Hand-over after the visit, wind-up climbing toy

The customer makes clockwork movements and small pressed metal parts. They want a finished toy of their own for gift and museum shops: a small wind-up creature that scrambles across a desk, over a hand or onto a book. Adults and children over three will use it. It is not for under-threes. They plan 30,000 a year.

What they need:

- It runs on hand winding alone, with no batteries. The works should be on show, and from the side it should read as an animal.
- It fits their existing box, 140 mm long, 70 mm wide and 60 mm high inside, unwound and with its feet in any position.
- It weighs no more than 85 g.
- Freshly wound, it climbs an 8 mm step, about the edge of a thin book.
- One full winding carries it at least 1 m on a table and lasts at least 8 seconds. It must not bolt and stop.
- A child can wind it fully with the fingers, needing no more than 0.2 N m. People will grip the feet while they wind, and they will go on until it stops.
- The winding parts stand the 0.34 N m torque of EN 71-1 in either direction with the feet held. They also stand a 20 N knock on their outermost end, downward or straight inward.
- It is used indoors, on dry desks and in bare hands. Nothing may scratch skin or furniture.

It connects to nothing else.

Two limits at their works. They have a tempering oven but no hardening furnace, so nothing can rely on hardening after it is shaped. Assembly is by a small bench team with hand presses and simple fixtures; they have no screwdriving stations and don't want any.

---

**Feet that land on top of the step**

The 8 mm step decides the running gear. A plain wheel of 12.5 mm radius meets that edge with its contact line 69° from vertical (cos⁻¹ of 4.5/12.5), so it must grip a corner by friction. A single cranked foot on each axle end comes down on top instead. I use feet that sweep 12.5 mm, on axles 9.9 mm above the floor. At step height the front foot reaches at least 8 mm ahead of the sloping chin, so it gets there first.

Four axles carry eight feet. The two feet on an axle point opposite ways, and each axle is a quarter turn from the next. At a pitch of 21 mm the neighbouring sweeps overlap by 4 mm. Separate sweeps need about 26 mm, which adds 15 mm to a 127.5 mm toy and overruns the box. So I accept the overlap. The feet pass about 1.3 mm apart and should miss up to 17° out of phase; I expect about 8° of play in the train. Both figures need proving on samples.

All axles must turn the same way. Axles geared directly to each other would alternate, so an idler sits between each pair. An 11-tooth pinion and a 34-tooth idler of module 0.5 give 11.275 mm centres, and the idler's teeth stay 0.08 mm inside the plates' lower edge.

Each axle is one 1.5 mm half-hard stainless wire. Cranked ends can't pass a 1.6 mm bearing, so the legs are bent after the body is closed, all eight in one fixture. Their tips are flattened to 2.4 mm, which locks a soft TPE boot on each.

**A spring in the open**

Lifting the whole toy on one level toe sets the torque. The pieces add up to about 74 g, and 0.73 N × 12.5 mm is 9 N mm.

A spring in a barrel would be the tidy choice. This strip in a half-filled barrel needs about 28 mm inside, plus a drum and lid, and it hides what the customer wants seen. I leave the spiral bare. Let down, it swells out of the tail and its top stands 42.8 mm above the plates' lower edge. Winding can close these coils on a child's finger, so the toy can't be released without a clear cover that shuts them off on every open side. The model below doesn't have it. Still to be worked out are a shape that clears the coils both swollen and wound, a fixing without screws, and an underside that slides over the step.

The strip is hard 301 stainless, 6 × 0.3 mm, with about 745 mm working. It closes solid on a 13.4 mm core after 5.8 turns. That closing is the winding stop. The torque there is 193,000 × 6 × 0.3³/12 × 2π × 5.8/745 = 127 N mm. Mean bending stress is 6 × 127/(6 × 0.3²) = 1,400 MPa. A 10 mm core would let in about 8.2 turns and 2,000 MPa, beyond the strip. Even so, I estimate a local peak near 1,800 MPa, so the strip must be power-spring temper, 1,900 MPa or more, stress relieved in the oven and wound solid once before fitting. That margin is thin for an estimate: the peak has to be worked out properly, and repeated full winds tried on samples.

From the spring, a 41-tooth main wheel drives a 31-tooth transfer wheel and then the rear pinion. One key turn gives 41/11 = 3.7 foot turns, so a full wind gives 21.6. Torque at the feet is 127/3.7 = 34 N mm before losses. At 0.93 a mesh, the front axle, eight meshes away, gets 19 N mm fully wound and 9.5 half wound, against the 9 needed, or 0.834 N × 12.5 mm = 10.4 if the cover brings the toy to 85 g. The rear axle gets 29 N mm fully wound.

The teeth carry 127/10.25 = 12.4 N when running, and 467/10.25 = 46 N when a hand adds 0.34 N m backwards to a fully wound spring. On a wheel 1 mm thick, 46 N is about 260 MPa at the root. Acetal would already be near its limit at 12.4 N, about 70 MPa. So the drive wheels are half-hard steel and their pinions brass, none needing hardening. The wheels are blanked from strip, then hobbed and zinc plated.

**Winding against held feet**

With the feet gripped, the keys must turn without the train. The main wheel runs loose on the core's spigot. Beside it a spring-steel disc, keyed to the arbor, has two tongues that drop between the wheel's six spokes. They ride over the spokes on winding and push them on the run.

Forced backwards by 0.34 N m with the spring fully wound, each tongue takes 467/(2 × 6) = 39 N. That is about 960 MPa edgewise at its root, 8 mm away, close to the yield of hard 301. Nothing is left for uneven sharing, so the tongues need a wider root or a thicker disc before release.

The arbor is 2.5 mm square C45. Its corners are pinched to make stops, but a full 2.5 mm round survives inside them, and 0.34 N m puts 16 × 340/(π × 2.5³) = 111 MPa in that. A 20 N knock on a key cap acts 23 mm outside the plate's bearing and gives about 250 MPa across the square's corners, which bright-drawn bar, yielding above 500 MPa, stands. An inward knock on the left key passes from the core's stop through core, disc and collar to the right plate. One on the right key reaches the left plate only through the press fits of core and collar. The disc and the core's skirt both reach 0.8 mm past the transfer wheel's tips, so it can't slide out of mesh.

The keys are moulded ABS, 31.6 mm across, and stand 3 mm outside the boots. Brass caps hoop their bosses and bite on the arbor's corners.

**Making 2 joules last**

The spring stores ½ × 127 × 2π × 5.8 = 2.3 J. Over 8 seconds that is 0.29 W. A fan is the simple brake, but two 8 × 10 mm vanes at 2,700 rpm absorb only about a milliwatt. I use a star wheel that rattles a pallet, whose inertia sets the pace. It hangs on the front idler and turns 15 times as fast as the feet. Loads are small there, so its wheels are acetal and the pallet nylon.

The third wheel's rim stands 1.6 mm above the plates' top edge. That shows the works, but a finger can stop it, so the cover must shut it off too.

**Two plates, closed without screws**

The body is two 0.5 mm stainless plates, 14 mm apart inside, cut as a fish with a brass eyelet for its eye. At 30,000 a year a progressive die suits them. It also draws a collar 0.6 mm high at each shaft, which makes a 0.9 mm bearing out of 0.5 mm sheet, and folds lips that stiffen the edges. Polishing takes off the burr. Posts and idler spindles are cold headed, and the arbor's collar, the key caps and the bored pinions are turned. The eyelets and the tubular pallet rivet are bought.

The right plate gets its eyelet and lies in a nest, and the rest loads from above. The posts come first and are riveted, then axles, arbor with transfer wheel, idlers, regulator and pallet, and last the spring. The left plate comes down over the shafts. Two nose tabs are folded over it, and posts and pallet rivet are closed on the hand press. Then the legs are bent, and keys and caps pushed on. The boots go on over a drop of instant glue, with a primer in each bore because TPE bonds poorly. Last, pivots and coils get a drop of oil. The glued boots can't be replaced, and the body isn't made to be reopened.

**Against the note**

- Box: met without the cover. 127.5 mm long with the feet sweeping, 62.4 mm wide, 50.5 mm high with a toe straight down, which leaves the cover 9.5 mm of height.
- Mass, 85 g: about 74 g by adding up the pieces, which leaves the cover about 11 g; to be weighed.
- 8 mm step: torque and reach allow it freshly wound, but the keys and the tail are in the way. The keys clear a level table by under 0.1 mm as the toy stands, and can touch it as the toy walks. With the front axle 8 mm up they would dip nearly 3 mm into it, and the tail fin over 1 mm. Both must be made smaller, or their drag worked out; then to be tested with the cover on. The wound coils reach the plates' lower edge, so the cover must hang below it and could catch on the step. Below half wind, or about 55% if the cover brings the toy to 85 g, the front axle alone can no longer lift the toy.
- 1 m: needs 46 mm a foot turn, where a wheel of 9.9 mm radius would give 62 mm. To be tested, as is the run time, which I put at about 10 seconds.
- Winding at 0.2 N m: the spring takes 0.127. Click drag and friction come on top; to be tested.
- 0.34 N m: the arbor holds by calculation. The click has no margin until its tongues are strengthened. It, the ABS keys, the press fits and the spring's two ends are to be tested. Forced backwards when fully wound, the spring adds its own 0.127 N m, so that is the case to try.
- 20 N knock: the arbor holds by calculation; the fits of keys, caps, core and collar are to be tested.
- Works on show, animal outline, no batteries, no screws, no hardening: met.
- Scratching: boots are soft and glued on, and plates polished; the glue and the edges to be checked on samples. The pivots' chamfered ends stand up to 1.7 mm outside the collars and must be rounded.
- Children over three, bare hands: missed, as the open coils can pinch a finger.

I accept some weak spots. There is no slip clutch. With the feet free, more than about half a key turn the wrong way strains the spring's grip on its core; that stays open until the hook's hold is calculated. Stainless wire runs in stainless collars and relies on oil. The thin steel wheels have only 1 mm of seat and lean on the spindle's collar to stay square. No post ties the plates at the arbor. Even an older child could pull off a boot that is only pushed on, and bare the flattened wire, so the boots are glued. The glue must be pull-tested before release, and the toy must be sold as unsuitable for under-threes.

design.py (build123d, millimetres) builds the pieces and their assembly, and ends with product, the parts list, where each made piece names the folder of its shop programs. Its other words: bodies: what moves as one, the first standing still; joins: how the copies of a body hold; joints: a tree, each at 0 in the pose drawn; couples: gears, screws, belts and cables; followers: pushed along until they touch; rolls: how it runs on the floor; springs: their two ends; order: each copy with the way it comes from, and how far; show: about six seconds of the product at work; set: formed after fitting; along: threaded on before the wire is fixed; pushed: stays until it is moved on; wobbles: wheels off centre; bends: pressed aside as the other moves; yearly: how many are made in a year; spec: the ratings, loads, sizes and flows of such a product. Part 1 of 2:

FILE: design.py
"""Wind-up climbing toy: a clockwork train between two stainless plates turns four cranked wire axles."""
from collections import namedtuple
from math import acos, atan2, cos, degrees, hypot, isclose, pi, radians, sin, sqrt, tan

from build123d import *


def polar(length, angle, start=(0, 0)):
    """The point that lies length away from start, at that angle."""
    return (start[0] + length * cos(radians(angle)), start[1] + length * sin(radians(angle)))


# Pieces are drawn as seen from the toy's left side: X toward the tail, Y up, Z across from the middle plane.

# Side plates
SHEET = 0.5
BEND_R = 0.5
HALF_WIDTH = 7.5
INSIDE = HALF_WIDTH - SHEET
BEND_OUT = BEND_R + SHEET
HEIGHT = 26
NOSE = (0.5, HEIGHT / 2)  # where the outer faces of nose and chin would meet
NOSE_ANGLE = 50
NOSE_SPAN = (1.0, 16.4)  # along the slope
CHIN_SPAN = (1.0, 10.5)
PANEL_WIDTH = 14.2  # a panel's edge seats in the other plate's bend
LAP_RISE = SHEET + 0.05  # a lapping lip lies on the other plate's panel
LAP_WIDTH = 2.8
LAP_NOTCH = 1.4
TAB_WIDTH = 2.6
TAB_REACH = 3.6
TAB_PLAY = 0.2
LIP_SPAN = (12.6, 84.2)
LIP_WIDTH = 3.6
LIP_CHAMFER = LIP_WIDTH - BEND_OUT
CHIN_END = NOSE[0] + BEND_OUT / sin(radians(NOSE_ANGLE)) + (HEIGHT / 2 - BEND_OUT) / tan(radians(NOSE_ANGLE))  # where the slope meets the lip's bend
SKID = 0.9  # the chin's slope runs on through the lower lip's bend, so that the belly slides over an edge
RELIEF, RELIEF_DEPTH = 0.6, 0.3  # a notch at the end of each lip
EDGE_DROP = 0.1
FORK = (116.4, HEIGHT / 2)
FORK_ANGLE = 45
FIN_R = 1.3
CORNER_R = 0.3
WINDOW = [(84.4, 13.1, 0.6), (91.1, 11.4, 0.6), (89.6, 7.1, 3.9), (83.9, 7.0, 0.6)]  # corners and their radii
COLLAR_HEIGHT, COLLAR_R = 0.6, 0.2  # the radius blends a collar into the plate, and inside it leads the pivot in
PIVOT_PLAY = 0.1
END_PLAY = 0.3
HUB_END = INSIDE - END_PLAY / 2

# Gears; shift, addendum and backlash are in modules
Gear = namedtuple("Gear", "module teeth shift addendum")
MODULE, FINE_MODULE = 0.5, 0.4  # drive and regulator
PRESSURE_ANGLE = 20
BACKLASH = 0.1  # taken off each gear's teeth
MAIN_WHEEL = Gear(MODULE, 41, -0.1, 0.9)  # stays inside the plates' edge
TRANSFER_WHEEL = Gear(MODULE, 31, 0, 1)
AXLE_PINION = Gear(MODULE, 11, 0.4, 0.95)  # every pinion is shifted clear of undercut
IDLER_WHEEL = Gear(MODULE, 34, -0.35, 1)  # stays inside the lips
REGULATOR_PINION = Gear(MODULE, 10, 0.45, 0.9)
REGULATOR_WHEEL = Gear(FINE_MODULE, 39, 0, 1)
THIRD_WHEEL = Gear(FINE_MODULE, 35, 0, 1)
ARBOR_PINION = Gear(FINE_MODULE, 10, 0.45, 0.9)
TOOTH_ROOT_R = 0.15  # in the transfer and idler wheels
IDLER_HOLES, IDLER_HOLE_D, IDLER_HOLE_CIRCLE_R = 5, 3.2, 4.6


def centres(wheel, pinion):
    return wheel.module * ((wheel.teeth + pinion.teeth) / 2 + wheel.shift + pinion.shift)


def tip_radius(gear):
    return gear.module * (gear.teeth / 2 + gear.shift + gear.addendum)


# Places of the shafts on the plates
FIRST_AXLE = (12.5, 4.8)
AXLE_PITCH = 21
AXLES = [(FIRST_AXLE[0] + k * AXLE_PITCH, FIRST_AXLE[1]) for k in range(4)]
IDLER_ANGLE = degrees(acos(AXLE_PITCH / 2 / centres(IDLER_WHEEL, AXLE_PINION)))
IDLERS = [polar(centres(IDLER_WHEEL, AXLE_PINION), IDLER_ANGLE, axle) for axle in AXLES[:3]]
TRANSFER = polar(centres(TRANSFER_WHEEL, AXLE_PINION), 65, AXLES[3])
ARBOR_BEARING = -12
ARBOR = polar(centres(MAIN_WHEEL, TRANSFER_WHEEL), ARBOR_BEARING, TRANSFER)
REGULATOR = polar(centres(IDLER_WHEEL, REGULATOR_PINION), 39, IDLERS[0])
THIRD = polar(centres(REGULATOR_WHEEL, ARBOR_PINION), 25.5, REGULATOR)
ESCAPE = polar(centres(THIRD_WHEEL, ARBOR_PINION), -6.5, THIRD)
PALLET_CENTRES = 7.1
PALLET_BEARING = -36
PALLET = polar(PALLET_CENTRES, PALLET_BEARING, ESCAPE)
EYE = (12.5, 16)
POST_X, POST_RISE = 122.6, 8.1
POSTS = [(POST_X, HEIGHT / 2 + POST_RISE), (POST_X, HEIGHT / 2 - POST_RISE)]

# Layers of the train, from and to across the body
PINION_LAYER = (-6.5, -1.8)
TRANSFER_LAYER = (-4.8, -3.8)
IDLER_LAYER = (-3.2, -2.2)
MAIN_LAYER = (-5.1, -3.6)
REGULATOR_LAYER = (-1.0, 0.0)
STAR_LAYER = (-0.6, 0.8)
PALLET_LAYER = (-1.0, 1.2)
THIRD_LAYER = (2.4, 3.4)

# Shafts and hubs
SPINDLE_D, SPINDLE_LENGTH, SPINDLE_CHAMFER = 2, 19, 0.2
SPINDLE_KNURL, AXLE_KNURL = (-6, 2), (-6, -1)
IDLER_BODY_D, IDLER_COLLAR_D, IDLER_SEAT = 2.8, 4.2, 1.4  # a collar with a knurled seat on each side
KNURL_RISE = 0.1  # a straight knurl is drawn as a plain band over its crests
PIVOT_D, PIVOT_LENGTH, PIVOT_POINT = 1.5, 19.6, 0.4
ARBOR_BODY_D = 2.4
PINION_HUB_D, SLEEVE_D = 3, 3.4
WHEEL_HUB_D = 3.9
SHORT_HUB_D = 4.2
PINION_OVERHANG = 0.6  # a pinion is wider than its wheel by this on each side
ARBOR_PRESS = 0.05  # acetal hubs on the brass arbors, whose knurl is not drawn
SQUARE_PRESS = 0.06  # core and keys on the arbor's square
BOOT_PRESS = 0.2
LEAD_IN = 0.2
HUB_DRAFT, HUB_ROOT_R = 0.7, 0.5
PILOT_BORE, PILOT_DEPTH = 1.7, 6.5  # an axle pinion grips its wire only under the teeth
DRILL_POINT = 118

# Escapement
STAR_TEETH, STAR_TIP_R, STAR_ROOT_R, STAR_ROUND = 8, 4.7, 3.0, 0.25
NIB_SPAN = 2.5  # teeth between the pallet's two nibs
NIB_R = 0.4
NIB_CIRCLE_R = 4.45  # the nibs' centres from the star wheel's, at mid swing
PALLET_HUB_D, PALLET_SWING = 4.3, 9
SPACER_D, SPACER_FOOT_D, PALLET_PLAY = 2.8, 3.8, 0.2
SPACER_SHOULDER = PALLET_LAYER[0] - END_PLAY / 2
PALLET_ARM = (5.5, 6.7)
PALLET_TAIL, PALLET_TAIL_WIDTH = 7, 3.4  # its inertia sets the pace

# Legs and boots
WIRE_D = 1.5
LEG_SPREAD = 17.7
LEG_BEND_R = 1.8
LEG_LENGTH = 7
SWAGE_LENGTH, SWAGE_THICK, SWAGE_WIDTH, SWAGE_POINT = 2, 0.8, 2.4, 0.5  # a spade tip locks in the boot's pocket and stops it turning
LEG_ANGLES = [-12 - 90 * k for k in range(4)]  # left legs
BOOT_MOUTH, ANKLE, FOOT = 1, 8, 5.3  # neighbours pass 1.3 apart, and miss up to 17 degrees out of phase
FOOT_TURN = 80
HEEL_R = 2.4
CUFF_D, FOOT_D = 3.8, 4.3
BOOT_FLARE, BOOT_FLARE_DEPTH = 0.5, 0.8

# Arbor and keys
SQUARE, SQUARE_R, SQUARE_CHAMFER = 2.5, 0.3, 0.5
CORNER_BORE = 3.2  # collar and caps: the square's corners bite into this bore
ARBOR_HOLE = 3.4
KEY_AT, KEY_THICK = 23, 2
KEY_RADIUS, BLADE_WIDTH, KEY_HUB_D, KEY_EDGE_R = 15.8, 5.1, 6.6, 0.3
BLADE_ROOT_R = 0.6
KEY_TWIST = 22.5  # blades against the square: the two keys stand 45 degrees apart
ARBOR_ANGLE = 30.5
CAP_D, CAP_LENGTH, CAP_CROWN, CAP_FLAT_D = 6.4, 6.2, 0.8, 3
CAP_RECESS_D, CAP_RECESS = 5.4, 3
KEY_BOSS_D, KEY_BOSS = CAP_RECESS_D + 0.15, 2.9  # pressed into the cap, which hoops it and shares the torque
CAP_REAM_DEPTH, CAP_DRILL, CAP_BORE_DEPTH = 5, 3, 5.5
PINCH_LENGTH, PINCH_DEPTH, PINCH_RIDGE = 2.6, 0.3, (0.4, 0.2)
CORE_STOP = (5.2, 6.7)  # a third pinch, which the core is pressed up to

# Click
WHEEL_BORE, JOURNAL_PLAY = 5.1, 0.2  # the core's moulded spigot swells when it is pressed on the square
JOURNAL_D = WHEEL_BORE - JOURNAL_PLAY
WHEEL_PLAY = 0.1  # at each face of the main wheel
COLLAR_D = 5.5
SPOKES, SPOKE_WIDTH, SPOKE_SPAN, SPOKE_R = 6, 1.6, (4.1, 8.1), 0.75
CLICK_THICK, CLICK_BEND_R, CLICK_PLAY = 0.4, 1.6, 0.05
CLICK_FACE = MAIN_LAYER[0] - WHEEL_PLAY
SHROUD_R = 10.5  # click disc and core reach past the transfer wheel's tips on both sides, and keep it in mesh
TONGUE_EDGES, TONGUE_SLOT, TONGUE_KNEE_R, TONGUE_ROOT = (4.9, 7.1), 0.8, 1.2, -2
TONGUE_END = SPOKE_WIDTH / 2 + CLICK_PLAY
TONGUE_RISE, TONGUE_ANGLE, TONGUE_LAND = 0.8, 30, 0.6  # the tip stands 0.6 or more deep in the wheel, square to the spoke
TONGUE_ARC_R = CLICK_BEND_R + CLICK_THICK / 2
TONGUE_RAMP = (TONGUE_RISE - 2 * TONGUE_ARC_R * (1 - cos(radians(TONGUE_ANGLE)))) / sin(radians(TONGUE_ANGLE))
TONGUE_BEND = TONGUE_END + TONGUE_LAND + 2 * TONGUE_ARC_R * sin(radians(TONGUE_ANGLE)) + TONGUE_RAMP * cos(radians(TONGUE_ANGLE))

# Mainspring and its core
STRIP, STRIP_WIDTH, SPRING_AT = 0.3, 6, -0.2
STRIP_EDGE_R = 0.1  # round-edged strip
CORE_D, CORE_DRAFT = 13.4, 1  # so large that the coils close on it, and stop the key, before the strip is overstrained
SNAIL_R = (CORE_D - STRIP) / 2  # half of the drum sinks by one strip toward the hook, so that the next turn meets no step
CORE_WALL, CORE_HUB_D, CORE_RECESS_D, DRUM_END = 1.2, 5.8, 3.8, 6.2
CORE_POCKETS, POCKET_FROM, POCKET_PITCH, POCKET_ARC = 3, 30, 105, 55  # degrees on from the hook
SPRING_SEAT = SPRING_AT - 0.2  # the core's flange and the post's collar keep the strip off the gears
HOOK_R, HOOK_ANGLE, HOOK_TIP = 1.35, 105, 0.6
WRAP_ANGLE, WRAP_GRIP = 300, 0.2  # the first turn hugs the core and keeps the hook in its groove; it is coiled to a radius that much smaller
LOOP_ANGLE = 250
STRIP_MODULUS = 193000  # N/mm2
HOOK_AT, GROOVE_ANGLE, GROOVE_R = -25, 35, 0.3  # from a flat of the square
# The seven let-down coils from the wrap outward, each as the radii of five arcs; the frame presses them oval
# Under the core real coils touch, and lie 1.6 inside the plates' edge; they are drawn 0.3 apart
COIL_ARCS = (60, 130, 60, 70, 40)
COILS = [(13.7, 9.1, 13.0, 9.7, 10.2), (16.1, 10.9, 16.7, 10.4, 13.3), (19.4, 12.5, 21.2, 10.6, 18.7), (21.4, 14.7, 24.9, 11.4, 19.4),
         (24.2, 15.6, 27.7, 12.1, 20.1), (24.9, 16.3, 28.4, 12.8, 20.8), (25.5, 17.0, 29.0, 13.5, 24.8)]

# Fasteners
POST_D, SPIGOT_D, POST_HEAD_D, POST_HEAD = 2.4, 1.6, 2.9, 0.6
POST_COLLAR_D, POST_COLLAR = 3.8, 0.8
EYELET_D, EYELET_BORE, EYELET_HEAD_D, EYELET_HEAD, EYELET_ROLL_D = 3.5, 3, 6, 0.8, 4.7
RIVET_D, RIVET_BORE, RIVET_HEAD_D, RIVET_HEAD = 2, 1.4, 3.6, 0.5
RIVET_ROLL_D, RIVET_ROLL = 3, 0.35
RIVET_PLAY = 0.1

COLLARS = ([(at, WIRE_D + PIVOT_PLAY) for at in AXLES] + [(at, SPINDLE_D + PIVOT_PLAY) for at in (*IDLERS, TRANSFER, REGULATOR)]
           + [(at, PIVOT_D + PIVOT_PLAY) for at in (THIRD, ESCAPE)] + [(ARBOR, ARBOR_HOLE)])
TABS = [(NOSE_SPAN[0], NOSE_SPAN[0] + TAB_WIDTH), (NOSE_SPAN[1] - TAB_WIDTH, NOSE_SPAN[1])]
LEFT, RIGHT = 1, -1
PLAIN_HOLES = [(at, d + RIVET_PLAY) for at, d in ((EYE, EYELET_D), (PALLET, RIVET_D), *((post, SPIGOT_D) for post in POSTS))]


# ---------------------------------------------------------------- sketch helpers

def rounded_outline(corners):
    """A face through corners (x, y) or (x, y, radius)."""
    with BuildSketch(mode=Mode.PRIVATE) as outline:
        Polygon(*[c[:2] for c in corners], align=None)
        for x, y, *radius in corners:
            if radius and radius[0]:
                fillet(outline.vertices().sort_by_distance((x, y, 0))[0], radius[0])
    face = outline.face()
    return face if face.normal_at().Z > 0 else -face


def tooth_flank(gear):
    """The root radius, and three points (radius, degrees from the tooth's middle) on the involute from its foot to the tip."""
    module, teeth, shift, _ = gear
    pressure = radians(PRESSURE_ANGLE)
    pitch_r = module * teeth / 2
    base_r, tip_r, root_r = pitch_r * cos(pressure), tip_radius(gear), pitch_r + module * (shift - 1.25)
    thickness = module * (pi / 2 + 2 * shift * tan(pressure) - BACKLASH)

    def half_angle(r):
        roll = acos(min(base_r / r, 1))
        return degrees(thickness / 2 / pitch_r + tan(pressure) - pressure - tan(roll) + roll)

    foot_r = max(base_r, root_r)
    return root_r, [(r, half_angle(r)) for r in (foot_r, (foot_r + tip_r) / 2, tip_r)]


def gear_outline(gear, root_fillet=0):
    """An involute spur gear with a tooth on +X."""
    root_r, flank = tooth_flank(gear)
    (foot_r, foot), _, (tip_r, tip) = flank
    step = 360 / gear.teeth
    with BuildSketch(mode=Mode.PRIVATE) as outline:
        with BuildLine():
            for angle in (k * step for k in range(gear.teeth)):
                for way in (-1, 1):
                    ThreePointArc(*[polar(r, angle + way * half) for r, half in flank])
                    if root_r < foot_r:
                        Line(polar(root_r, angle + way * foot), polar(foot_r, angle + way * foot))
                CenterArc((0, 0), tip_r, angle - tip, 2 * tip)
                CenterArc((0, 0), root_r, angle + foot, step - 2 * foot)
        make_face()
        if root_fillet:
            fillet([v for v in outline.vertices() if isclose(hypot(v.X, v.Y), root_r, abs_tol=0.001)], root_fillet)
    return outline.face()


def square_outline(fit=0.0):
    """The arbor's square, larger by fit across the flats."""
    with BuildSketch(mode=Mode.PRIVATE) as outline:
        RectangleRounded(SQUARE + fit, SQUARE + fit, SQUARE_R + fit / 2)
    return outline.face()


def slab(face, start, end):
    """The face drawn out from one level across the body to another."""
    with BuildPart(mode=Mode.PRIVATE) as part:
        with BuildSketch(Plane.XY.offset(start)):
            add(face)
        extrude(amount=end - start)
    return part.part


def turned(profile):
    """A solid about Z through the corners (radius, z) or (radius, z, fillet)."""
    with BuildPart(mode=Mode.PRIVATE) as part:
        with BuildSketch(Plane.XZ):
            add(rounded_outline(profile))
        revolve(axis=Axis.Z)
    return part.part


def drill_point(d):
    return d / 2 / tan(radians(DRILL_POINT / 2))


def sleeve_profile(outer_d, bore, start, end):
    """A turned sleeve; its shaft enters at the upper end, which has a lead-in."""
    r, b = outer_d / 2, bore / 2
    return [(b, start), (r, start), (r, end), (b + LEAD_IN, end), (b, end - LEAD_IN)]


def moulded_hub(outer_d, bore, layer, span):
    """A hub that tapers away from its wheel, with a lead-in at both ends of the bore."""
    r, b, (start, end) = outer_d / 2, bore / 2, span
    slope = tan(radians(HUB_DRAFT))
    outside = [(r - slope * (layer[0] - start), start), (r, layer[0]), (r, layer[1]), (r - slope * (end - layer[1]), end)]
    return turned([(b, start + LEAD_IN), (b + LEAD_IN, start), *dict.fromkeys(outside), (b + LEAD_IN, end), (b, end - LEAD_IN)])


# ---------------------------------------------------------------- side plates

# An edge of the plate: a point on it, its direction, and the direction out of the plate
NOSE_EDGE = (NOSE, NOSE_ANGLE, NOSE_ANGLE + 90)
CHIN_EDGE = (NOSE, -NOSE_ANGLE, -NOSE_ANGLE - 90)
TOP_EDGE = ((0, HEIGHT), 0, 90)
BOTTOM_EDGE = ((0, 0), 0, -90)


def on_edge(edge, along, out):
    origin, direction, outward = edge
    return polar(out, outward, polar(along, direction, origin))


def flanges(side, tab_length=0.0):
    """Each flange as (edge, rise over the edge, span of the bend, outline); outlines are (along, in from the plate's outer face, radius)."""
    a, b = LIP_SPAN

    def lip(start):
        return [(start, BEND_OUT), (start + LIP_CHAMFER, LIP_WIDTH, CORNER_R), (b - LIP_CHAMFER, LIP_WIDTH, CORNER_R), (b, BEND_OUT)]

    lips = [(TOP_EDGE, 0, LIP_SPAN, lip(a)), (BOTTOM_EDGE, 0, (CHIN_END, b), lip(CHIN_END + SKID))]

    def plain(span, width):
        return [(span[0], BEND_OUT), (span[0], width, CORNER_R), (span[1], width, CORNER_R), (span[1], BEND_OUT)]

    (n0, n1), (low, high) = NOSE_SPAN, (TABS[0][1], TABS[1][0])
    if side == LEFT:
        a, b = low + TAB_PLAY, high - TAB_PLAY
        lap = [(a, BEND_OUT), (a, LAP_NOTCH), (n0, LAP_NOTCH, CORNER_R), (n0, LAP_WIDTH, CORNER_R),
               (n1, LAP_WIDTH, CORNER_R), (n1, LAP_NOTCH, CORNER_R), (b, LAP_NOTCH), (b, BEND_OUT)]
        return lips + [(NOSE_EDGE, LAP_RISE, (a, b), lap), (CHIN_EDGE, 0, CHIN_SPAN, plain(CHIN_SPAN, PANEL_WIDTH))]
    end = HALF_WIDTH + INSIDE + tab_length
    round_end = (TAB_WIDTH / 2 - TAB_PLAY) if tab_length else 0
    panel = [(n0, BEND_OUT), (n0, end, round_end), (low, end, round_end), (low, PANEL_WIDTH),
             (high, PANEL_WIDTH), (high, end, round_end), (n1, end, round_end), (n1, BEND_OUT)]
    return lips + [(NOSE_EDGE, 0, NOSE_SPAN, panel), (CHIN_EDGE, LAP_RISE, CHIN_SPAN, plain(CHIN_SPAN, LAP_WIDTH))]


def plate_outline(side):
    """The flat face of a plate, up to where its bends begin."""
    slope = tan(radians(NOSE_ANGLE))
    tip = on_edge(NOSE_EDGE, BEND_OUT / slope, -BEND_OUT)
    fin = FORK[0] + (HEIGHT / 2 - EDGE_DROP) / tan(radians(FORK_ANGLE))
    lower = [(CHIN_END, BEND_OUT), (LIP_SPAN[1], BEND_OUT), (LIP_SPAN[1], BEND_OUT + RELIEF_DEPTH), (LIP_SPAN[1] + RELIEF, BEND_OUT + RELIEF_DEPTH),
             (LIP_SPAN[1] + RELIEF, EDGE_DROP, CORNER_R), (fin, EDGE_DROP, FIN_R)]
    upper = [(x, HEIGHT - y, *radius) for x, y, *radius in reversed(lower)]
    edge, _, (a, b), _ = next(f for f in flanges(side) if f[1])
    step = [on_edge(edge, s, out) for s, out in ((a, -BEND_OUT), (a, LAP_RISE - BEND_OUT), (b, LAP_RISE - BEND_OUT), (b, -BEND_OUT))]
    nose, chin = (step[::-1], []) if side == LEFT else ([], step)
    return [tip, *chin, *lower, (*FORK, FIN_R), *upper, *nose]


def edge_plane(edge, along, side):
    """Across the edge at that place: x out of the plate, y from the plate's outer face toward the other plate."""
    out = Vector(*polar(1, edge[2]), 0)
    return Plane((*on_edge(edge, along, 0), side * HALF_WIDTH), x_dir=out, z_dir=out.cross(Vector(0, 0, -side)))


def bend(edge, span, side, centre, start_angle, skew=0.0):
    """A quarter bend along the edge, about centre in the plane across it; its first end falls back by skew on the way round."""
    with BuildPart(mode=Mode.PRIVATE) as part:
        with BuildSketch(edge_plane(edge, span[0], side)):
            with BuildLine():
                outer = CenterArc(centre, BEND_OUT, start_angle, 90)
                inner = CenterArc(centre, BEND_R, start_angle, 90)
                Line(outer @ 0, inner @ 0)
                Line(outer @ 1, inner @ 1)
            make_face()
        extrude(amount=span[1] - span[0], dir=(*polar(1, edge[1]), 0))
        if skew:
            def cut_at(share):
                corners = [edge_plane(edge, along, side).from_local_coords(polar(r, start_angle + 90 * share, centre))
                           for along in (span[0] - skew, span[0] + skew * share) for r in (BEND_R / 2, BEND_OUT + BEND_R / 2)]
                return Face(Wire.make_polygon([corners[k] for k in (0, 1, 3, 2)]))

            loft([cut_at(k / 4) for k in range(-1, 6)], mode=Mode.SUBTRACT)
    return part.part


def flange(edge, rise, outline, side):
    """The flat of a flange, square to the plate."""
    along, inward = Vector(*polar(1, edge[1]), 0), Vector(0, 0, -side)
    with BuildPart(mode=Mode.PRIVATE) as part:
        with BuildSketch(Plane((*on_edge(edge, 0, rise), side * HALF_WIDTH), x_dir=along, z_dir=along.cross(inward))):
            add(rounded_outline(outline))
        extrude(amount=SHEET, dir=(*polar(-1, edge[2]), 0))
    return part.part


def drawn_collar(d, side):
    """A pivot's bearing, with the ring of sheet that it is drawn from."""
    bore, wall, ring = d / 2, (d + SHEET) / 2, d / 2 + SHEET
    inner, outer, top = side * INSIDE, side * HALF_WIDTH, side * (HALF_WIDTH + COLLAR_HEIGHT)
    return turned([(bore, inner, COLLAR_R), (ring, inner), (ring, outer), (wall, outer, COLLAR_R), (wall, top), (bore, top)])


def side_plate(side, tab_length=0.0):
    """What both plates share: the fish outline, lips, panels, drawn collars and rivet holes."""
    with BuildPart(mode=Mode.PRIVATE) as plate:
        with BuildSketch(Plane.XY.offset(side * HALF_WIDTH)):
            add(rounded_outline(plate_outline(side)))
            for at, d in [(at, d + 2 * SHEET) for at, d in COLLARS] + PLAIN_HOLES:
                with Locations(at):
                    Circle(d / 2, mode=Mode.SUBTRACT)
        extrude(amount=-side * SHEET)
        for at, d in COLLARS:
            with Locations(at):
                add(drawn_collar(d, side))
        for edge, rise, span, outline in flanges(side, tab_length):
            add(bend(edge, span, side, (rise - BEND_OUT, BEND_OUT), -90, skew=outline[0][0] - span[0]))
            add(flange(edge, rise, outline, side))
    return plate.part


def make_left_plate():
    with BuildPart() as plate:
        add(side_plate(LEFT))
        add(slab(rounded_outline(WINDOW), INSIDE, HALF_WIDTH), mode=Mode.SUBTRACT)
    return plate.part


def make_right_plate():
    """Its two nose tabs are folded over the left plate after fitting."""
    round_end = TAB_WIDTH / 2 - TAB_PLAY
    with BuildPart() as plate:
        add(side_plate(RIGHT))
        for a, b in TABS:
            add(bend(NOSE_EDGE, (a, b), RIGHT, (-BEND_OUT, HALF_WIDTH + INSIDE), 0))
            corners = [(a, -BEND_OUT, 0), (a, -TAB_REACH, round_end), (b, -TAB_REACH, round_end), (b, -BEND_OUT, 0)]
            add(slab(rounded_outline([(*on_edge(NOSE_EDGE, s, out), r) for s, out, r in corners]), HALF_WIDTH, HALF_WIDTH + SHEET))
    return plate.part


def make_tail_post():
    """Spaces the plates, and its collar carries the mainspring's loop; both spigots are riveted after fitting."""
    with BuildPart() as post:
        with BuildSketch(Plane.XZ):
            with BuildLine():
                stem = Polyline((0, 0), (POST_D / 2, 0), (POST_D / 2, INSIDE), (SPIGOT_D / 2, INSIDE), (SPIGOT_D / 2, HALF_WIDTH), (POST_HEAD_D / 2, HALF_WIDTH))
                head = EllipticalCenterArc((0, HALF_WIDTH), POST_HEAD_D / 2, POST_HEAD, start_angle=0, arc_size=90)
                Line(head @ 1, stem @ 0)
            make_face()
            mirror(about=Plane.XZ)
        revolve(axis=Axis.Z)
        with BuildSketch(Plane.XY.offset(SPRING_SEAT)):
            Circle(POST_COLLAR_D / 2)
        extrude(amount=-POST_COLLAR)
    return post.part


def make_eyelet():
    """As rolled over; z = 0 is the plate's outer face."""
    bore, barrel, head, roll = EYELET_BORE / 2, EYELET_D / 2, EYELET_HEAD_D / 2, EYELET_ROLL_D / 2
    with BuildPart() as eyelet:
        add(turned([(bore, EYELET_HEAD, 0.7), (head, EYELET_HEAD, 0.7), (head, 0), (barrel, 0), (barrel, -SHEET), (roll, -SHEET),
                    (roll, -2 * SHEET, 0.3), (bore, -2 * SHEET, 0.3)]))
    return eyelet.part


def make_pallet_rivet():
    """A tubular rivet through both plates: its head on the left, rolled over on the right."""
    def end(side, d, height):
        top = side * (HALF_WIDTH + height)
        return [(RIVET_D / 2, side * HALF_WIDTH), (d / 2, side * HALF_WIDTH), (d / 2, top, 0.3), (RIVET_BORE / 2, top, 0.3)]

    with BuildPart() as rivet:
        add(turned(end(LEFT, RIVET_HEAD_D, RIVET_HEAD) + end(RIGHT, RIVET_ROLL_D, RIVET_ROLL)[::-1]))
    return rivet.part


def make_pallet_spacer():
    """The pallet's stepped pivot, centred by the rivet; it takes the rivet's squeeze, so that the plates can't clamp the pallet."""
    bore, r, foot = (RIVET_D + RIVET_PLAY) / 2, SPACER_D / 2, SPACER_FOOT_D / 2
    with BuildPart() as spacer:
        add(turned([(bore, -INSIDE), (foot, -INSIDE), (foot, SPACER_SHOULDER), (r, SPACER_SHOULDER), (r, INSIDE), (bore, INSIDE)]))
    return spacer.part


# ---------------------------------------------------------------- gear train

def knurl_band(shaft_d, span):
    """The raised seat on a shaft; hubs slide over the plain shaft and are pressed on this."""
    r, crest, (start, end) = shaft_d / 2, (shaft_d + KNURL_RISE) / 2, span
    return [(r, start), (crest, start + LEAD_IN), (crest, end - LEAD_IN), (r, end)]


def spindle_profile():
    r, end, c = SPINDLE_D / 2, SPINDLE_LENGTH / 2, SPINDLE_CHAMFER
    return [(0, -end), (r - c, -end), (r, c - end), *knurl_band(SPINDLE_D, SPINDLE_KNURL), (r, end - c), (r - c, end), (0, end)]


def make_spindle():
    with BuildPart() as spindle:
        add(turned(spindle_profile()))
    return spindle.part


IDLER_COLLAR = (TRANSFER_LAYER[1], IDLER_LAYER[0])


def idler_spindle_profile():
    """Pivots, a body that sets the end play, and a collar with a knurled seat on each side."""
    r, body, crest, collar = SPINDLE_D / 2, IDLER_BODY_D / 2, (IDLER_BODY_D + KNURL_RISE) / 2, IDLER_COLLAR_D / 2
    end, c = SPINDLE_LENGTH / 2, SPINDLE_CHAMFER

    def half(way, face):
        return [(collar, face), (crest, face), (crest, face + way * (IDLER_SEAT - LEAD_IN)), (body, face + way * IDLER_SEAT),
                (body, way * HUB_END), (r, way * HUB_END), (r, way * (end - c)), (r - c, way * end), (0, way * end)]

    return half(RIGHT, IDLER_COLLAR[0])[::-1] + half(LEFT, IDLER_COLLAR[1])


def make_idler_spindle():
    """Takes an idler on the left of its collar, or the transfer wheel on the right."""
    with BuildPart() as spindle:
        add(turned(idler_spindle_profile()))
    return spindle.part


def moulded_wheel(gear, layer, hub, bore=SPINDLE_D, hub_d=WHEEL_HUB_D):
    """An acetal wheel whose hub is pressed on its shaft."""
    with BuildPart(mode=Mode.PRIVATE) as wheel:
        add(slab(gear, *layer))
        Cylinder(hub_d / 2 - LEAD_IN, 2 * INSIDE, mode=Mode.SUBTRACT)
        add(moulded_hub(hub_d, bore, layer, hub))
        fillet([e for e in wheel.edges().filter_by(GeomType.CIRCLE) if isclose(e.radius, hub_d / 2)], HUB_ROOT_R)
    return wheel.part


def brass_pinion(gear, layer, hub, hub_d, shaft_d):
    """A hobbed pinion with a plain hub, bored to be pressed on a knurl."""
    with BuildPart(mode=Mode.PRIVATE) as pinion:
        add(slab(gear_outline(gear), *layer))
        Cylinder(hub_d / 2 - LEAD_IN, 2 * INSIDE, mode=Mode.SUBTRACT)
        add(turned(sleeve_profile(hub_d, shaft_d, *hub)))
    return pinion.part


def make_idler_wheel():
    """Steel; it turns the next axle the same way as the last."""
    with BuildPart() as wheel:
        with BuildSketch(Plane.XY.offset(IDLER_LAYER[0])):
            add(gear_outline(IDLER_WHEEL, TOOTH_ROOT_R))
            Circle(IDLER_BODY_D / 2, mode=Mode.SUBTRACT)
            with PolarLocations(IDLER_HOLE_CIRCLE_R, IDLER_HOLES):
                Circle(IDLER_HOLE_D / 2, mode=Mode.SUBTRACT)
        extrude(amount=IDLER_LAYER[1] - IDLER_LAYER[0])
    return wheel.part


def make_transfer_wheel():
    """Steel; it meshes with both the main wheel and the rear axle's pinion."""
    with BuildPart() as wheel:
        with BuildSketch(Plane.XY.offset(TRANSFER_LAYER[0])):
            add(gear_outline(TRANSFER_WHEEL, TOOTH_ROOT_R))
            Circle(IDLER_BODY_D / 2, mode=Mode.SUBTRACT)
        extrude(amount=TRANSFER_LAYER[1] - TRANSFER_LAYER[0])
    return wheel.part


def make_regulator_wheel():
    with BuildPart() as wheel:
        add(moulded_wheel(gear_outline(REGULATOR_WHEEL), REGULATOR_LAYER, (REGULATOR_LAYER[0], HUB_END)))
    return wheel.part


def pinion_layer(wheel_layer):
    return (wheel_layer[0] - PINION_OVERHANG, wheel_layer[1] + PINION_OVERHANG)


THIRD_HUB = (pinion_layer(REGULATOR_LAYER)[1], THIRD_LAYER[1])  # against its pinion
STAR_HUB = (STAR_LAYER[0], pinion_layer(THIRD_LAYER)[0])


def make_third_wheel():
    with BuildPart() as wheel:
        add(moulded_wheel(gear_outline(THIRD_WHEEL), THIRD_LAYER, THIRD_HUB, ARBOR_BODY_D - ARBOR_PRESS, SHORT_HUB_D))
    return wheel.part


def star_outline():
    step = 360 / STAR_TEETH
    return rounded_outline([(*polar(r, (k + half) * step), STAR_ROUND) for k in range(STAR_TEETH) for r, half in ((STAR_TIP_R, 0), (STAR_ROOT_R, 0.5))])


def make_star_wheel():
    with BuildPart() as wheel:
        add(moulded_wheel(star_outline(), STAR_LAYER, STAR_HUB, ARBOR_BODY_D - ARBOR_PRESS, SHORT_HUB_D))
    return wheel.part


def make_axle_pinion():
    with BuildPart() as pinion:
        add(brass_pinion(AXLE_PINION, PINION_LAYER, (-HUB_END, HUB_END), PINION_HUB_D, WIRE_D))
        r, floor = PILOT_BORE / 2, HUB_END - PILOT_DEPTH
        add(turned([(0, floor - drill_point(PILOT_BORE)), (r, floor), (r, HUB_END), (0, HUB_END)]), mode=Mode.SUBTRACT)
    return pinion.part


def make_regulator_pinion():
    with BuildPart() as pinion:
        add(brass_pinion(REGULATOR_PINION, PINION_LAYER, (-HUB_END, REGULATOR_LAYER[0]), SLEEVE_D, SPINDLE_D))
    return pinion.part


def pinion_arbor_profile():
    """Body between the plates, and a pointed pivot at each end."""
    half = [(ARBOR_BODY_D / 2, HUB_END), (PIVOT_D / 2, HUB_END),
            (PIVOT_D / 2, PIVOT_LENGTH / 2 - PIVOT_POINT), (PIVOT_D / 2 - PIVOT_POINT, PIVOT_LENGTH / 2), (0, PIVOT_LENGTH / 2)]
    return [(r, -z) for r, z in reversed(half)] + half


def make_third_arbor():
    with BuildPart() as arbor:
        add(turned(pinion_arbor_profile()))
        add(slab(gear_outline(ARBOR_PINION), *pinion_layer(REGULATOR_LAYER)))
    return arbor.part


def make_escape_arbor():
    with BuildPart() as arbor:
        add(turned(pinion_arbor_profile()))
        add(slab(gear_outline(ARBOR_PINION), *pinion_layer(THIRD_LAYER)))
    return arbor.part


def pallet_outline():
    """An anchor about its pivot, with a tail; the star wheel's centre lies on -X."""
    star, half = (-PALLET_CENTRES, 0), NIB_SPAN * 180 / STAR_TEETH
    with BuildSketch(mode=Mode.PRIVATE) as outline:
        with BuildLine():
            back = CenterArc(star, sum(PALLET_ARM) / 2, -half, 2 * half)
        SlotArc(back.edge(), PALLET_ARM[1] - PALLET_ARM[0])
        for way in (-1, 1):
            nib, root = polar(NIB_CIRCLE_R, way * half, star), polar(sum(PALLET_ARM) / 2, way * half, star)
            SlotCenterPoint((Vector(nib) + Vector(root)) / 2, nib, 2 * NIB_R)
        SlotCenterPoint((PALLET_TAIL / 2, 0), (PALLET_TAIL, 0), PALLET_TAIL_WIDTH)
    return outline.face()


def make_pallet():
    """Rocks on the rivet's spacer; its inertia holds the train's speed down."""
    with BuildPart() as pallet:
        add(slab(pallet_outline(), *PALLET_LAYER))
        Cylinder(PALLET_HUB_D / 2 - LEAD_IN, 2 * INSIDE, mode=Mode.SUBTRACT)
        add(moulded_hub(PALLET_HUB_D, SPACER_D + PALLET_PLAY, PALLET_LAYER, (PALLET_LAYER[0], HUB_END)))
    return pallet.part


# ---------------------------------------------------------------- legs

SHANK = LEG_LENGTH - SWAGE_LENGTH


def spade():
    """A leg's flattened tip, along X: square shoulders behind, tapered in front."""
    half = SWAGE_WIDTH / 2
    with BuildPart(mode=Mode.PRIVATE) as tip:
        with BuildSketch(Plane.YZ.offset(SHANK)):
            SlotOverall(SWAGE_WIDTH, SWAGE_THICK)
        extrude(amount=SWAGE_LENGTH)
        with BuildSketch():
            Polygon((LEG_LENGTH, half - SWAGE_POINT), (LEG_LENGTH, half + SWAGE_POINT), (LEG_LENGTH - 2 * SWAGE_POINT, half + SWAGE_POINT), align=None)
            mirror(about=Plane.XZ)
        extrude(amount=SWAGE_THICK, both=True, mode=Mode.SUBTRACT)
    return tip.part


def make_leg_axle():
    """One wire; its ends are bent opposite ways and their tips flattened after fitting."""
    with BuildPart() as axle:
        with BuildLine(Plane.XZ) as path:
            FilletPolyline((SHANK, LEG_SPREAD), (0, LEG_SPREAD), (0, -LEG_SPREAD), (-SHANK, -LEG_SPREAD), radius=LEG_BEND_R)
        with BuildSketch(Plane.YZ.offset(SHANK)):
            with Locations((0, LEG_SPREAD)):
                Circle(WIRE_D / 2)
        sweep(path=path.wire())
        add(turned([(0, AXLE_KNURL[0]), *knurl_band(WIRE_D, AXLE_KNURL), (0, AXLE_KNURL[1])]))
        with Locations(Pos(0, 0, LEG_SPREAD), Location((0, 0, -LEG_SPREAD), (0, 0, 180))):
            add(spade())
    return axle.part


HEEL_LEAD = HEEL_R * tan(radians(FOOT_TURN / 2))
SHIN = ANKLE - HEEL_LEAD


def make_boot():
    """The leg lies along X from the axle's centre, and the toe trails; the bore's neck closes behind the leg's spade."""
    instep, r, bore = FOOT - HEEL_LEAD, FOOT_D / 2, (WIRE_D - BOOT_PRESS) / 2
    with BuildPart() as boot:
        with BuildSketch():
            add(rounded_outline([(BOOT_MOUTH, 0), (BOOT_MOUTH, CUFF_D / 2, 0.3), (SHIN, r), (SHIN, 0)]))
        revolve(axis=Axis.X)
        with BuildSketch(Plane.YZ.offset(SHIN)):
            Circle(r)
        revolve(axis=Axis((SHIN, -HEEL_R, 0), (0, 0, -1)), revolution_arc=FOOT_TURN)
        foot_start = polar(HEEL_LEAD, -FOOT_TURN, (ANKLE, 0))
        foot_way = (*polar(1, -FOOT_TURN), 0)
        with BuildSketch(Plane(foot_start, x_dir=foot_way, z_dir=(0, 0, 1))):
            with BuildLine():
                Polyline((instep + r, 0), (0, 0), (0, r), (instep, r))
                CenterArc((instep, 0), r, 0, 90)
            make_face()
        revolve(axis=Axis(foot_start, foot_way))
        with BuildSketch():
            Polygon((BOOT_MOUTH, 0), (SHANK, 0), (SHANK, bore), (BOOT_MOUTH + BOOT_FLARE_DEPTH, bore), (BOOT_MOUTH, bore + BOOT_FLARE), align=None)
        revolve(axis=Axis.X, mode=Mode.SUBTRACT)
        add(spade(), mode=Mode.SUBTRACT)
    return boot.part


# ---------------------------------------------------------------- spring motor

KEY_OUT = KEY_AT + KEY_THICK
SQUARE_END = KEY_OUT + CAP_REAM_DEPTH
SQUARE_CORNERS = hypot(SQUARE, SQUARE) - 2 * SQUARE_R * (sqrt(2) - 1)
SQUARE_POINT_D = SQUARE_CORNERS - 2 * SQUARE_CHAMFER


def plain_arbor():
    """Square bar that runs on its rounded corners, chamfered at both ends to lead into what is pressed on it."""
    r = SQUARE_POINT_D / 2
    with BuildPart(mode=Mode.PRIVATE) as arbor:
        add(slab(square_outline(), -SQUARE_END, SQUARE_END))
        for end in (-SQUARE_END, SQUARE_END):
            back = end * (1 - 2 * SQUARE_CHAMFER / SQUARE_END)
            add(turned([(r, end), (r + 2 * SQUARE_CHAMFER, end), (r + 2 * SQUARE_CHAMFER, back)]), mode=Mode.SUBTRACT)
    return arbor.part


def make_arbor():
    """Two corners are pinched to throw up a stop for the core, and after fitting one behind each key."""
    half, (ridge_width, ridge_height) = SQUARE / 2, PINCH_RIDGE
    dent = hypot(PINCH_DEPTH, PINCH_DEPTH) + SQUARE_R * (2 - hypot(1, 1))
    with BuildPart() as arbor:
        add(plain_arbor())
        for start, end in ((-KEY_AT, PINCH_LENGTH - KEY_AT), CORE_STOP, (KEY_AT - PINCH_LENGTH, KEY_AT)):
            with BuildSketch(Plane.XY.offset(start)):
                for way in (-1, 1):
                    with Locations((way * (half - dent - ridge_width / 2), -way * half)):
                        Rectangle(ridge_width, 2 * ridge_height)
                    with Locations((way * half, -way * (half - dent - ridge_width / 2))):
                        Rectangle(2 * ridge_height, ridge_width)
            extrude(amount=end - start)
            with BuildSketch(Plane.XY.offset(start)):
                with Locations((half, -half), (-half, half)):
                    RegularPolygon(dent, 4)
            extrude(amount=end - start, mode=Mode.SUBTRACT)
    return arbor.part


def make_key():
    """Four petals, pressed on the square between the pinch and the cap; z = 0 is the face toward the body."""
    with BuildPart() as key:
        with BuildSketch() as petals:
            Circle(KEY_HUB_D / 2)
            with PolarLocations(KEY_RADIUS / 2, 4):
                Ellipse(KEY_RADIUS / 2, BLADE_WIDTH / 2)
            fillet([v for v in petals.vertices() if hypot(v.X, v.Y) < KEY_HUB_D], BLADE_ROOT_R)
        extrude(amount=KEY_THICK)
        fillet(key.edges().filter_by(Axis.Z, reverse=True), KEY_EDGE_R)
        with BuildSketch(Plane.XY.offset(KEY_THICK)):
            Circle(KEY_BOSS_D / 2)
        extrude(amount=KEY_BOSS)
        chamfer(key.edges().group_by(Axis.Z)[-1], LEAD_IN)
        add(slab(square_outline(-SQUARE_PRESS).rotate(Axis.Z, -KEY_TWIST), 0, KEY_THICK + KEY_BOSS), mode=Mode.SUBTRACT)
    return key.part


def cap_profile():
    """Pressed over the key's boss and on the square's corners, until it seats on the key."""
    r, recess, b, drilled = CAP_D / 2, CAP_RECESS_D / 2, CORNER_BORE / 2, CAP_DRILL / 2
    return [(recess, 0), (r - LEAD_IN, 0), (r, LEAD_IN), (r, CAP_LENGTH - CAP_CROWN), (CAP_FLAT_D / 2, CAP_LENGTH), (0, CAP_LENGTH),
            (0, CAP_BORE_DEPTH), (drilled, CAP_BORE_DEPTH), (drilled, CAP_REAM_DEPTH), (b, CAP_REAM_DEPTH), (b, CAP_RECESS), (recess, CAP_RECESS)]


def make_key_cap():
    with BuildPart() as cap:
        add(turned(cap_profile()))
    return cap.part


def spoke_windows():
    """The openings between the main wheel's spokes, one of which lies on +X."""
    with BuildSketch(mode=Mode.PRIVATE) as windows:
        Circle(SPOKE_SPAN[1])
        Circle(SPOKE_SPAN[0], mode=Mode.SUBTRACT)
        with PolarLocations(sum(SPOKE_SPAN) / 2, SPOKES):
            Rectangle(SPOKE_SPAN[1], SPOKE_WIDTH, mode=Mode.SUBTRACT)
        fillet(windows.vertices(), SPOKE_R)
    return windows.sketch


def make_main_wheel():
    """Loose on the spring core; the click's tongues drop in between its spokes."""
    with BuildPart() as wheel:
        with BuildSketch(Plane.XY.offset(MAIN_LAYER[0])):
            add(gear_outline(MAIN_WHEEL))
            Circle(WHEEL_BORE / 2, mode=Mode.SUBTRACT)
            add(spoke_windows(), mode=Mode.SUBTRACT)
        extrude(amount=MAIN_LAYER[1] - MAIN_LAYER[0])
    return wheel.part


COLLAR_SPAN = (-HUB_END, CLICK_FACE - CLICK_THICK)


def make_arbor_collar():
    """Pressed on the corners of the square; it holds the click disc against the core."""
    with BuildPart() as collar:
        add(turned(sleeve_profile(COLLAR_D, CORNER_BORE, *COLLAR_SPAN)))
    return collar.part


TONGUE_FLAT = TONGUE_LAND + TONGUE_RAMP + 2 * TONGUE_ARC_R * radians(TONGUE_ANGLE)  # the joggled tip, unrolled


def tongue_slot(tongue_end):
    """The slot round a tongue that rises along +Y from its root, turns at a knee and points along -X, the way the arbor runs."""
    (inner, outer), slot = TONGUE_EDGES, TONGUE_SLOT
    knee, end, tip = (TONGUE_BEND, inner - TONGUE_KNEE_R), 0.4 * slot, TONGUE_BEND - TONGUE_FLAT - slot

    def corner(y):
        return (knee[0] + y - knee[1], y, y - knee[1])

    def root(y):
        return (corner(y)[0], TONGUE_ROOT, end)

    return [root(outer + slot), corner(outer + slot), (tip, outer + slot, end), (tip, inner - slot, end), corner(inner - slot), root(inner - slot),
            root(inner), corner(inner), (tongue_end, inner, 0), (tongue_end, outer, 0), corner(outer), root(outer)]


def make_click_disc():
    """Keyed on the arbor; its two joggled tongues push the main wheel's spokes on the run and ride over them on the wind."""
    back, (inner, outer) = CLICK_FACE - CLICK_THICK, TONGUE_EDGES
    joggle = [(TONGUE_ARC_R, -TONGUE_ANGLE), (0, TONGUE_RAMP), (TONGUE_ARC_R, TONGUE_ANGLE), (0, TONGUE_LAND)]
    with BuildPart(mode=Mode.PRIVATE) as tip:
        with BuildSketch(Plane.XZ.offset(-inner)):
            add(strip_outline((TONGUE_BEND, back + CLICK_THICK / 2), 180, joggle, CLICK_THICK))
        extrude(amount=outer - inner, dir=(0, 1, 0))
    with BuildPart() as disc:
        with BuildSketch(Plane.XY.offset(back)):
            Circle(SHROUD_R)
            add(square_outline(CLICK_PLAY), mode=Mode.SUBTRACT)
            with PolarLocations(0, 2):
                add(rounded_outline(tongue_slot(TONGUE_BEND - LEAD_IN)), mode=Mode.SUBTRACT)
                with Locations((TONGUE_BEND, inner)):
                    Rectangle(TONGUE_FLAT, outer - inner, align=(Align.MAX, Align.MIN), mode=Mode.SUBTRACT)
        extrude(amount=CLICK_THICK)
        with PolarLocations(0, 2):
            add(tip.part)
    return disc.part


def spring_bends():
    """The strip's middle line about the arbor: where it starts, its heading, and its (radius, angle) bends; radius 0 is a straight of that length."""
    first_r, loop_r, hook_at = (CORE_D + STRIP) / 2, (POST_D + STRIP) / 2, ARBOR_ANGLE + HOOK_AT
    heading = hook_at + 90 - HOOK_ANGLE
    start = polar(-HOOK_TIP, heading, polar(HOOK_R, hook_at - HOOK_ANGLE, polar(first_r - STRIP - HOOK_R, hook_at)))
    bends = [(0, HOOK_TIP), (HOOK_R, HOOK_ANGLE), (SNAIL_R + STRIP / 2, 180), (first_r, WRAP_ANGLE - 180)]
    angle = hook_at + WRAP_ANGLE
    at = polar(first_r, angle)
    for coil in COILS:
        for r, step in zip(coil, COIL_ARCS):
            at, angle = polar(r, angle + step, polar(-r, angle, at)), angle + step
            bends.append((r, step))
    # The last arc runs up to the post and turns back round it
    to_post = Vector(POSTS[0]) - Vector(ARBOR) - Vector(at)
    outward = Vector(polar(1, angle))
    last_r = (to_post.length ** 2 - loop_r ** 2) / (2 * (loop_r - to_post.dot(outward)))
    return start, heading, bends + [(last_r, outward.get_angle(to_post + outward * last_r)), (loop_r, -LOOP_ANGLE)]


def strip_outline(start, heading, bends, thickness):
    """A strip of that thickness along the bends."""
    with BuildSketch(mode=Mode.PRIVATE) as outline:
        with BuildLine():
            def across(at, way):
                return polar(thickness / 2, way + 90, at), polar(thickness / 2, way - 90, at)

            at = start
            Line(*across(at, heading))
            for radius, amount in bends:
                if radius:
                    hand = 90 if amount > 0 else -90
                    centre = polar(radius, heading + hand, at)
                    for r in (radius - thickness / 2, radius + thickness / 2):
                        CenterArc(centre, r, heading - hand, amount)
                    heading += amount
                    at = polar(radius, heading - hand, centre)
                else:
                    end = polar(amount, heading, at)
                    for a, b in zip(across(at, heading), across(end, heading)):
                        Line(a, b)
                    at = end
            Line(*across(at, heading))
        make_face()
    return outline.face()


def make_mainspring():
    """Let down: hooked in the core and wrapped round it, swelling out of the tail, looped round the upper post."""
    with BuildPart() as spring:
        add(slab(strip_outline(*spring_bends(), STRIP), SPRING_AT, SPRING_AT + STRIP_WIDTH))
        fillet([e for e in spring.edges().filter_by(Axis.Z, reverse=True) if e.length > STRIP + STRIP_EDGE_R], STRIP_EDGE_R)
    return spring.part

def core_outline():
    """A snail drum with a groove whose lip the mainspring's hook wraps."""
    r, lip_r = CORE_D / 2, HOOK_R - STRIP / 2
    lip = (r - STRIP - lip_r, 0)
    heading = 90 - HOOK_ANGLE
    with BuildSketch(mode=Mode.PRIVATE) as outline:
        with BuildLine():
            CenterArc((SNAIL_R - r, 0), SNAIL_R, 0, 180)
            CenterArc((0, 0), r, 180, 180 - GROOVE_ANGLE)
            CenterArc(lip, lip_r, -HOOK_ANGLE, HOOK_ANGLE)
            floor = polar(-HOOK_TIP - 2 * GROOVE_R, heading, polar(lip_r, -HOOK_ANGLE, lip))
            FilletPolyline(polar(lip_r, -HOOK_ANGLE, lip), floor, polar(r, -GROOVE_ANGLE), radius=GROOVE_R)
        make_face()
    return outline.face().rotate(Axis.Z, HOOK_AT)


CORE_SHOULDER = MAIN_LAYER[1] + WHEEL_PLAY


def make_spring_core():
    """Pressed on the arbor up to its stop: a spigot for the main wheel, a skirted flange beside the coils, and a cored drum for them to close on."""
    spigot, hub, web, skirt = JOURNAL_D / 2, CORE_HUB_D / 2, SPRING_SEAT - CORE_WALL, CORE_SHOULDER + WHEEL_PLAY
    pocket = (hub + LEAD_IN, CORE_D / 2 - STRIP - CORE_WALL)
    with BuildPart() as core:
        with BuildSketch(Plane.XY.offset(SPRING_SEAT)):
            add(core_outline())
        extrude(amount=DRUM_END - SPRING_SEAT, taper=CORE_DRAFT)
        with BuildSketch(Plane.XY.offset(DRUM_END)):
            for k in range(CORE_POCKETS):
                with BuildLine(mode=Mode.PRIVATE):
                    middle = CenterArc((0, 0), sum(pocket) / 2, HOOK_AT + POCKET_FROM + k * POCKET_PITCH, POCKET_ARC)
                SlotArc(middle.edge(), pocket[1] - pocket[0])
        extrude(amount=DRUM_END - SPRING_SEAT, dir=(0, 0, -1), taper=CORE_DRAFT, mode=Mode.SUBTRACT)
        add(turned([(0, CLICK_FACE), (spigot - LEAD_IN, CLICK_FACE), (spigot, CLICK_FACE + LEAD_IN), (spigot, CORE_SHOULDER), (hub, CORE_SHOULDER),
                    (hub, web, HUB_ROOT_R), (SHROUD_R - CORE_WALL, web, HUB_ROOT_R), (SHROUD_R - CORE_WALL, skirt), (SHROUD_R, skirt), (SHROUD_R, SPRING_SEAT),
                    (hub, SPRING_SEAT), (hub, HUB_END), (0, HUB_END)]))
        add(slab(square_outline(-SQUARE_PRESS), -INSIDE, INSIDE), mode=Mode.SUBTRACT)
        with BuildSketch(Plane.XY.offset(CORE_STOP[0])):
            Circle(CORE_RECESS_D / 2)
        extrude(amount=HUB_END - CORE_STOP[0], mode=Mode.SUBTRACT)
    return core.part


# ---------------------------------------------------------------- assembly

HEEL_CENTRE = Vector(SHIN, -HEEL_R).rotate(Axis.Z, LEG_ANGLES[1])
LIFT = HEEL_R + FOOT_D / 2 - HEEL_CENTRE.Y - FIRST_AXLE[1]  # two heels stand on the floor
BODY = Location(Plane((0, 0, LIFT), x_dir=(0, 1, 0), z_dir=(1, 0, 0)))
FLIP = Rot(180, 0, 0)


def place(at, angle=0.0, across=0.0):
    return BODY * Location((*at, across), (0, 0, angle))


def world(at, across=0.0):
    return [across, at[0], at[1] + LIFT]


def meshed(at, gear, other_at, other, other_angle):
    """The angle at which a gear's teeth fall into those of the other."""
    line = degrees(atan2(at[1] - other_at[1], at[0] - other_at[0]))
    return line + 180 + (180 - (other_angle - line) * other.teeth) / gear.teeth


MAIN_ANGLE = ARBOR_ANGLE + 90
TRANSFER_ANGLE = meshed(TRANSFER, TRANSFER_WHEEL, ARBOR, MAIN_WHEEL, MAIN_ANGLE)
PINION_ANGLES, IDLER_ANGLES = [meshed(AXLES[3], AXLE_PINION, TRANSFER, TRANSFER_WHEEL, TRANSFER_ANGLE)], []
for k in (2, 1, 0):
    IDLER_ANGLES.insert(0, meshed(IDLERS[k], IDLER_WHEEL, AXLES[k + 1], AXLE_PINION, PINION_ANGLES[0]))
    PINION_ANGLES.insert(0, meshed(AXLES[k], AXLE_PINION, IDLERS[k], IDLER_WHEEL, IDLER_ANGLES[0]))
REGULATOR_PINION_ANGLE = meshed(REGULATOR, REGULATOR_PINION, IDLERS[0], IDLER_WHEEL, IDLER_ANGLES[0])
THIRD_ARBOR_ANGLE = meshed(THIRD, ARBOR_PINION, REGULATOR, REGULATOR_WHEEL, 0)
ESCAPE_ARBOR_ANGLE = meshed(ESCAPE, ARBOR_PINION, THIRD, THIRD_WHEEL, 0)
STAR_ANGLE = PALLET_BEARING

if __name__ == "__main__":
    post, eyelet, idler_spindle, idler_wheel = make_tail_post(), make_eyelet(), make_idler_spindle(), make_idler_wheel()
    leg_axle, axle_pinion, boot, key, cap = make_leg_axle(), make_axle_pinion(), make_boot(), make_key(), make_key_cap()
    on_arbor = place(ARBOR, ARBOR_ANGLE)
    assembly = Compound(children=[
        BODY * make_right_plate(),  # Right plate-1
        BODY * make_left_plate(),  # Left plate-1
        *[place(at) * post for at in POSTS],  # Tail post
        place(EYE, 0, HALF_WIDTH) * eyelet,  # Eyelet-1
        place(EYE, 0, -HALF_WIDTH) * FLIP * eyelet,  # Eyelet-2
        place(PALLET) * make_pallet_rivet(),  # Pallet rivet-1
        place(PALLET) * make_pallet_spacer(),  # Pallet spacer-1
        place(ARBOR) * make_mainspring(),  # Mainspring-1
        on_arbor * make_arbor(),  # Arbor-1
        on_arbor * make_spring_core(),  # Spring core-1
        on_arbor * make_click_disc(),  # Click disc-1
        on_arbor * make_arbor_collar(),  # Arbor collar-1
        place(ARBOR, MAIN_ANGLE) * make_main_wheel(),  # Main wheel-1
        place(ARBOR, ARBOR_ANGLE + KEY_TWIST, KEY_AT) * key,  # Red key-1
        place(ARBOR, ARBOR_ANGLE - KEY_TWIST, -KEY_AT) * FLIP * key,  # Green key-1
        place(ARBOR, 0, KEY_OUT) * cap,  # Key cap-1
        place(ARBOR, 0, -KEY_OUT) * FLIP * cap,  # Key cap-2
        *[place(at) * idler_spindle for at in (*IDLERS, TRANSFER)],  # Idler spindle
        place(TRANSFER, TRANSFER_ANGLE) * make_transfer_wheel(),  # Transfer wheel-1
        *[place(at, angle) * idler_wheel for at, angle in zip(IDLERS, IDLER_ANGLES)],  # Idler wheel
        *[place(at, angle) * leg_axle for at, angle in zip(AXLES, LEG_ANGLES)],  # Leg axle
        *[place(at, angle) * axle_pinion for at, angle in zip(AXLES, PINION_ANGLES)],  # Axle pinion
        *[place(at, angle + turn, side * LEG_SPREAD) * boot for at, angle in zip(AXLES, LEG_ANGLES) for side, turn in ((LEFT, 0), (RIGHT, 180))],  # Boot
        place(REGULATOR) * make_spindle(),  # Spindle-1
        place(REGULATOR, REGULATOR_PINION_ANGLE) * make_regulator_pinion(),  # Regulator pinion-1
        place(REGULATOR) * make_regulator_wheel(),  # Regulator wheel-1
        place(THIRD, THIRD_ARBOR_ANGLE) * make_third_arbor(),  # Third arbor-1
        place(THIRD) * make_third_wheel(),  # Third wheel-1
        place(ESCAPE, ESCAPE_ARBOR_ANGLE) * make_escape_arbor(),  # Escape arbor-1
        place(ESCAPE, STAR_ANGLE) * make_star_wheel(),  # Star wheel-1
        place(PALLET, PALLET_BEARING) * make_pallet(),  # Pallet-1
    ])

ACROSS, BACK = [1, 0, 0], [-1, 0, 0]
STAINLESS, NICKEL, ZINC, BRASS, GREY = "stainless steel", "nickel", "zinc steel", "brass", "#aab4c4 plastic"


def made(name, material, finish, **words):
    return {name: {"folder": name.lower().replace(" ", "_"), "material": material, "finish": finish, **words}}


def hinge(name, at, on="frame", moves=None, **words):
    return {"name": name, "type": "hinge", "on": on, "moves": moves or name, "at": world(at), "axis": ACROSS, **words}


def mesh(follows, gear, copy, drive, driver, driver_copy):
    return {"follows": follows, "drive": drive, "ratio": -driver.teeth / gear.teeth, "between": [copy, driver_copy]}


def put(*copies, way=ACROSS, travel=25):
    return {"put": list(copies), "from": way, "travel": travel}


def group(name, first, *steps):
    return {"group": name, "steps": [{"put": [first]}, *steps]}


def leg_way(k, turn):
    return [0, *polar(1, LEG_ANGLES[k] + turn)]


HOOK_END = Vector(ARBOR) + Vector(spring_bends()[0])
SPRING_MIDDLE = SPRING_AT + STRIP_WIDTH / 2
LEG_RATIO = MAIN_WHEEL.teeth / AXLE_PINION.teeth
STRIP_BENDS = spring_bends()[2][2:-1]  # between hook and loop
STRIP_LENGTH = sum(radius * radians(angle) for radius, angle in STRIP_BENDS)
WORKING_LENGTH = sum(radius * radians(angle) for radius, angle in STRIP_BENDS[2:])  # the wrap stays on the core
STRIP_TAIL = 24  # from the wound pack to the post
PACK_R = sqrt(CORE_D ** 2 / 4 + (STRIP_LENGTH - STRIP_TAIL) * STRIP / pi)
WIND_TURNS = (PACK_R - CORE_D / 2) / STRIP - sum(angle for _, angle in STRIP_BENDS) / 360  # 5.8 until the coils close, at 1400 MPa in the mean; the strip is pre-set
WOUND_TORQUE = round(STRIP_MODULUS * STRIP_WIDTH * STRIP ** 3 / 12 * 2 * pi * WIND_TURNS / WORKING_LENGTH)  # N mm
KEY_STROKE = 4 * 360 / SPOKES  # four clicks
HAND_TORQUE, KNOCK = 0.34, 20  # N m on the keys, as in EN 71-1; N on a cap
CLIMB_TORQUE = 9  # N mm: the whole toy lifted on one level toe

product = {
    "name": "Wind-up climbing toy",
    "yearly": 30000,
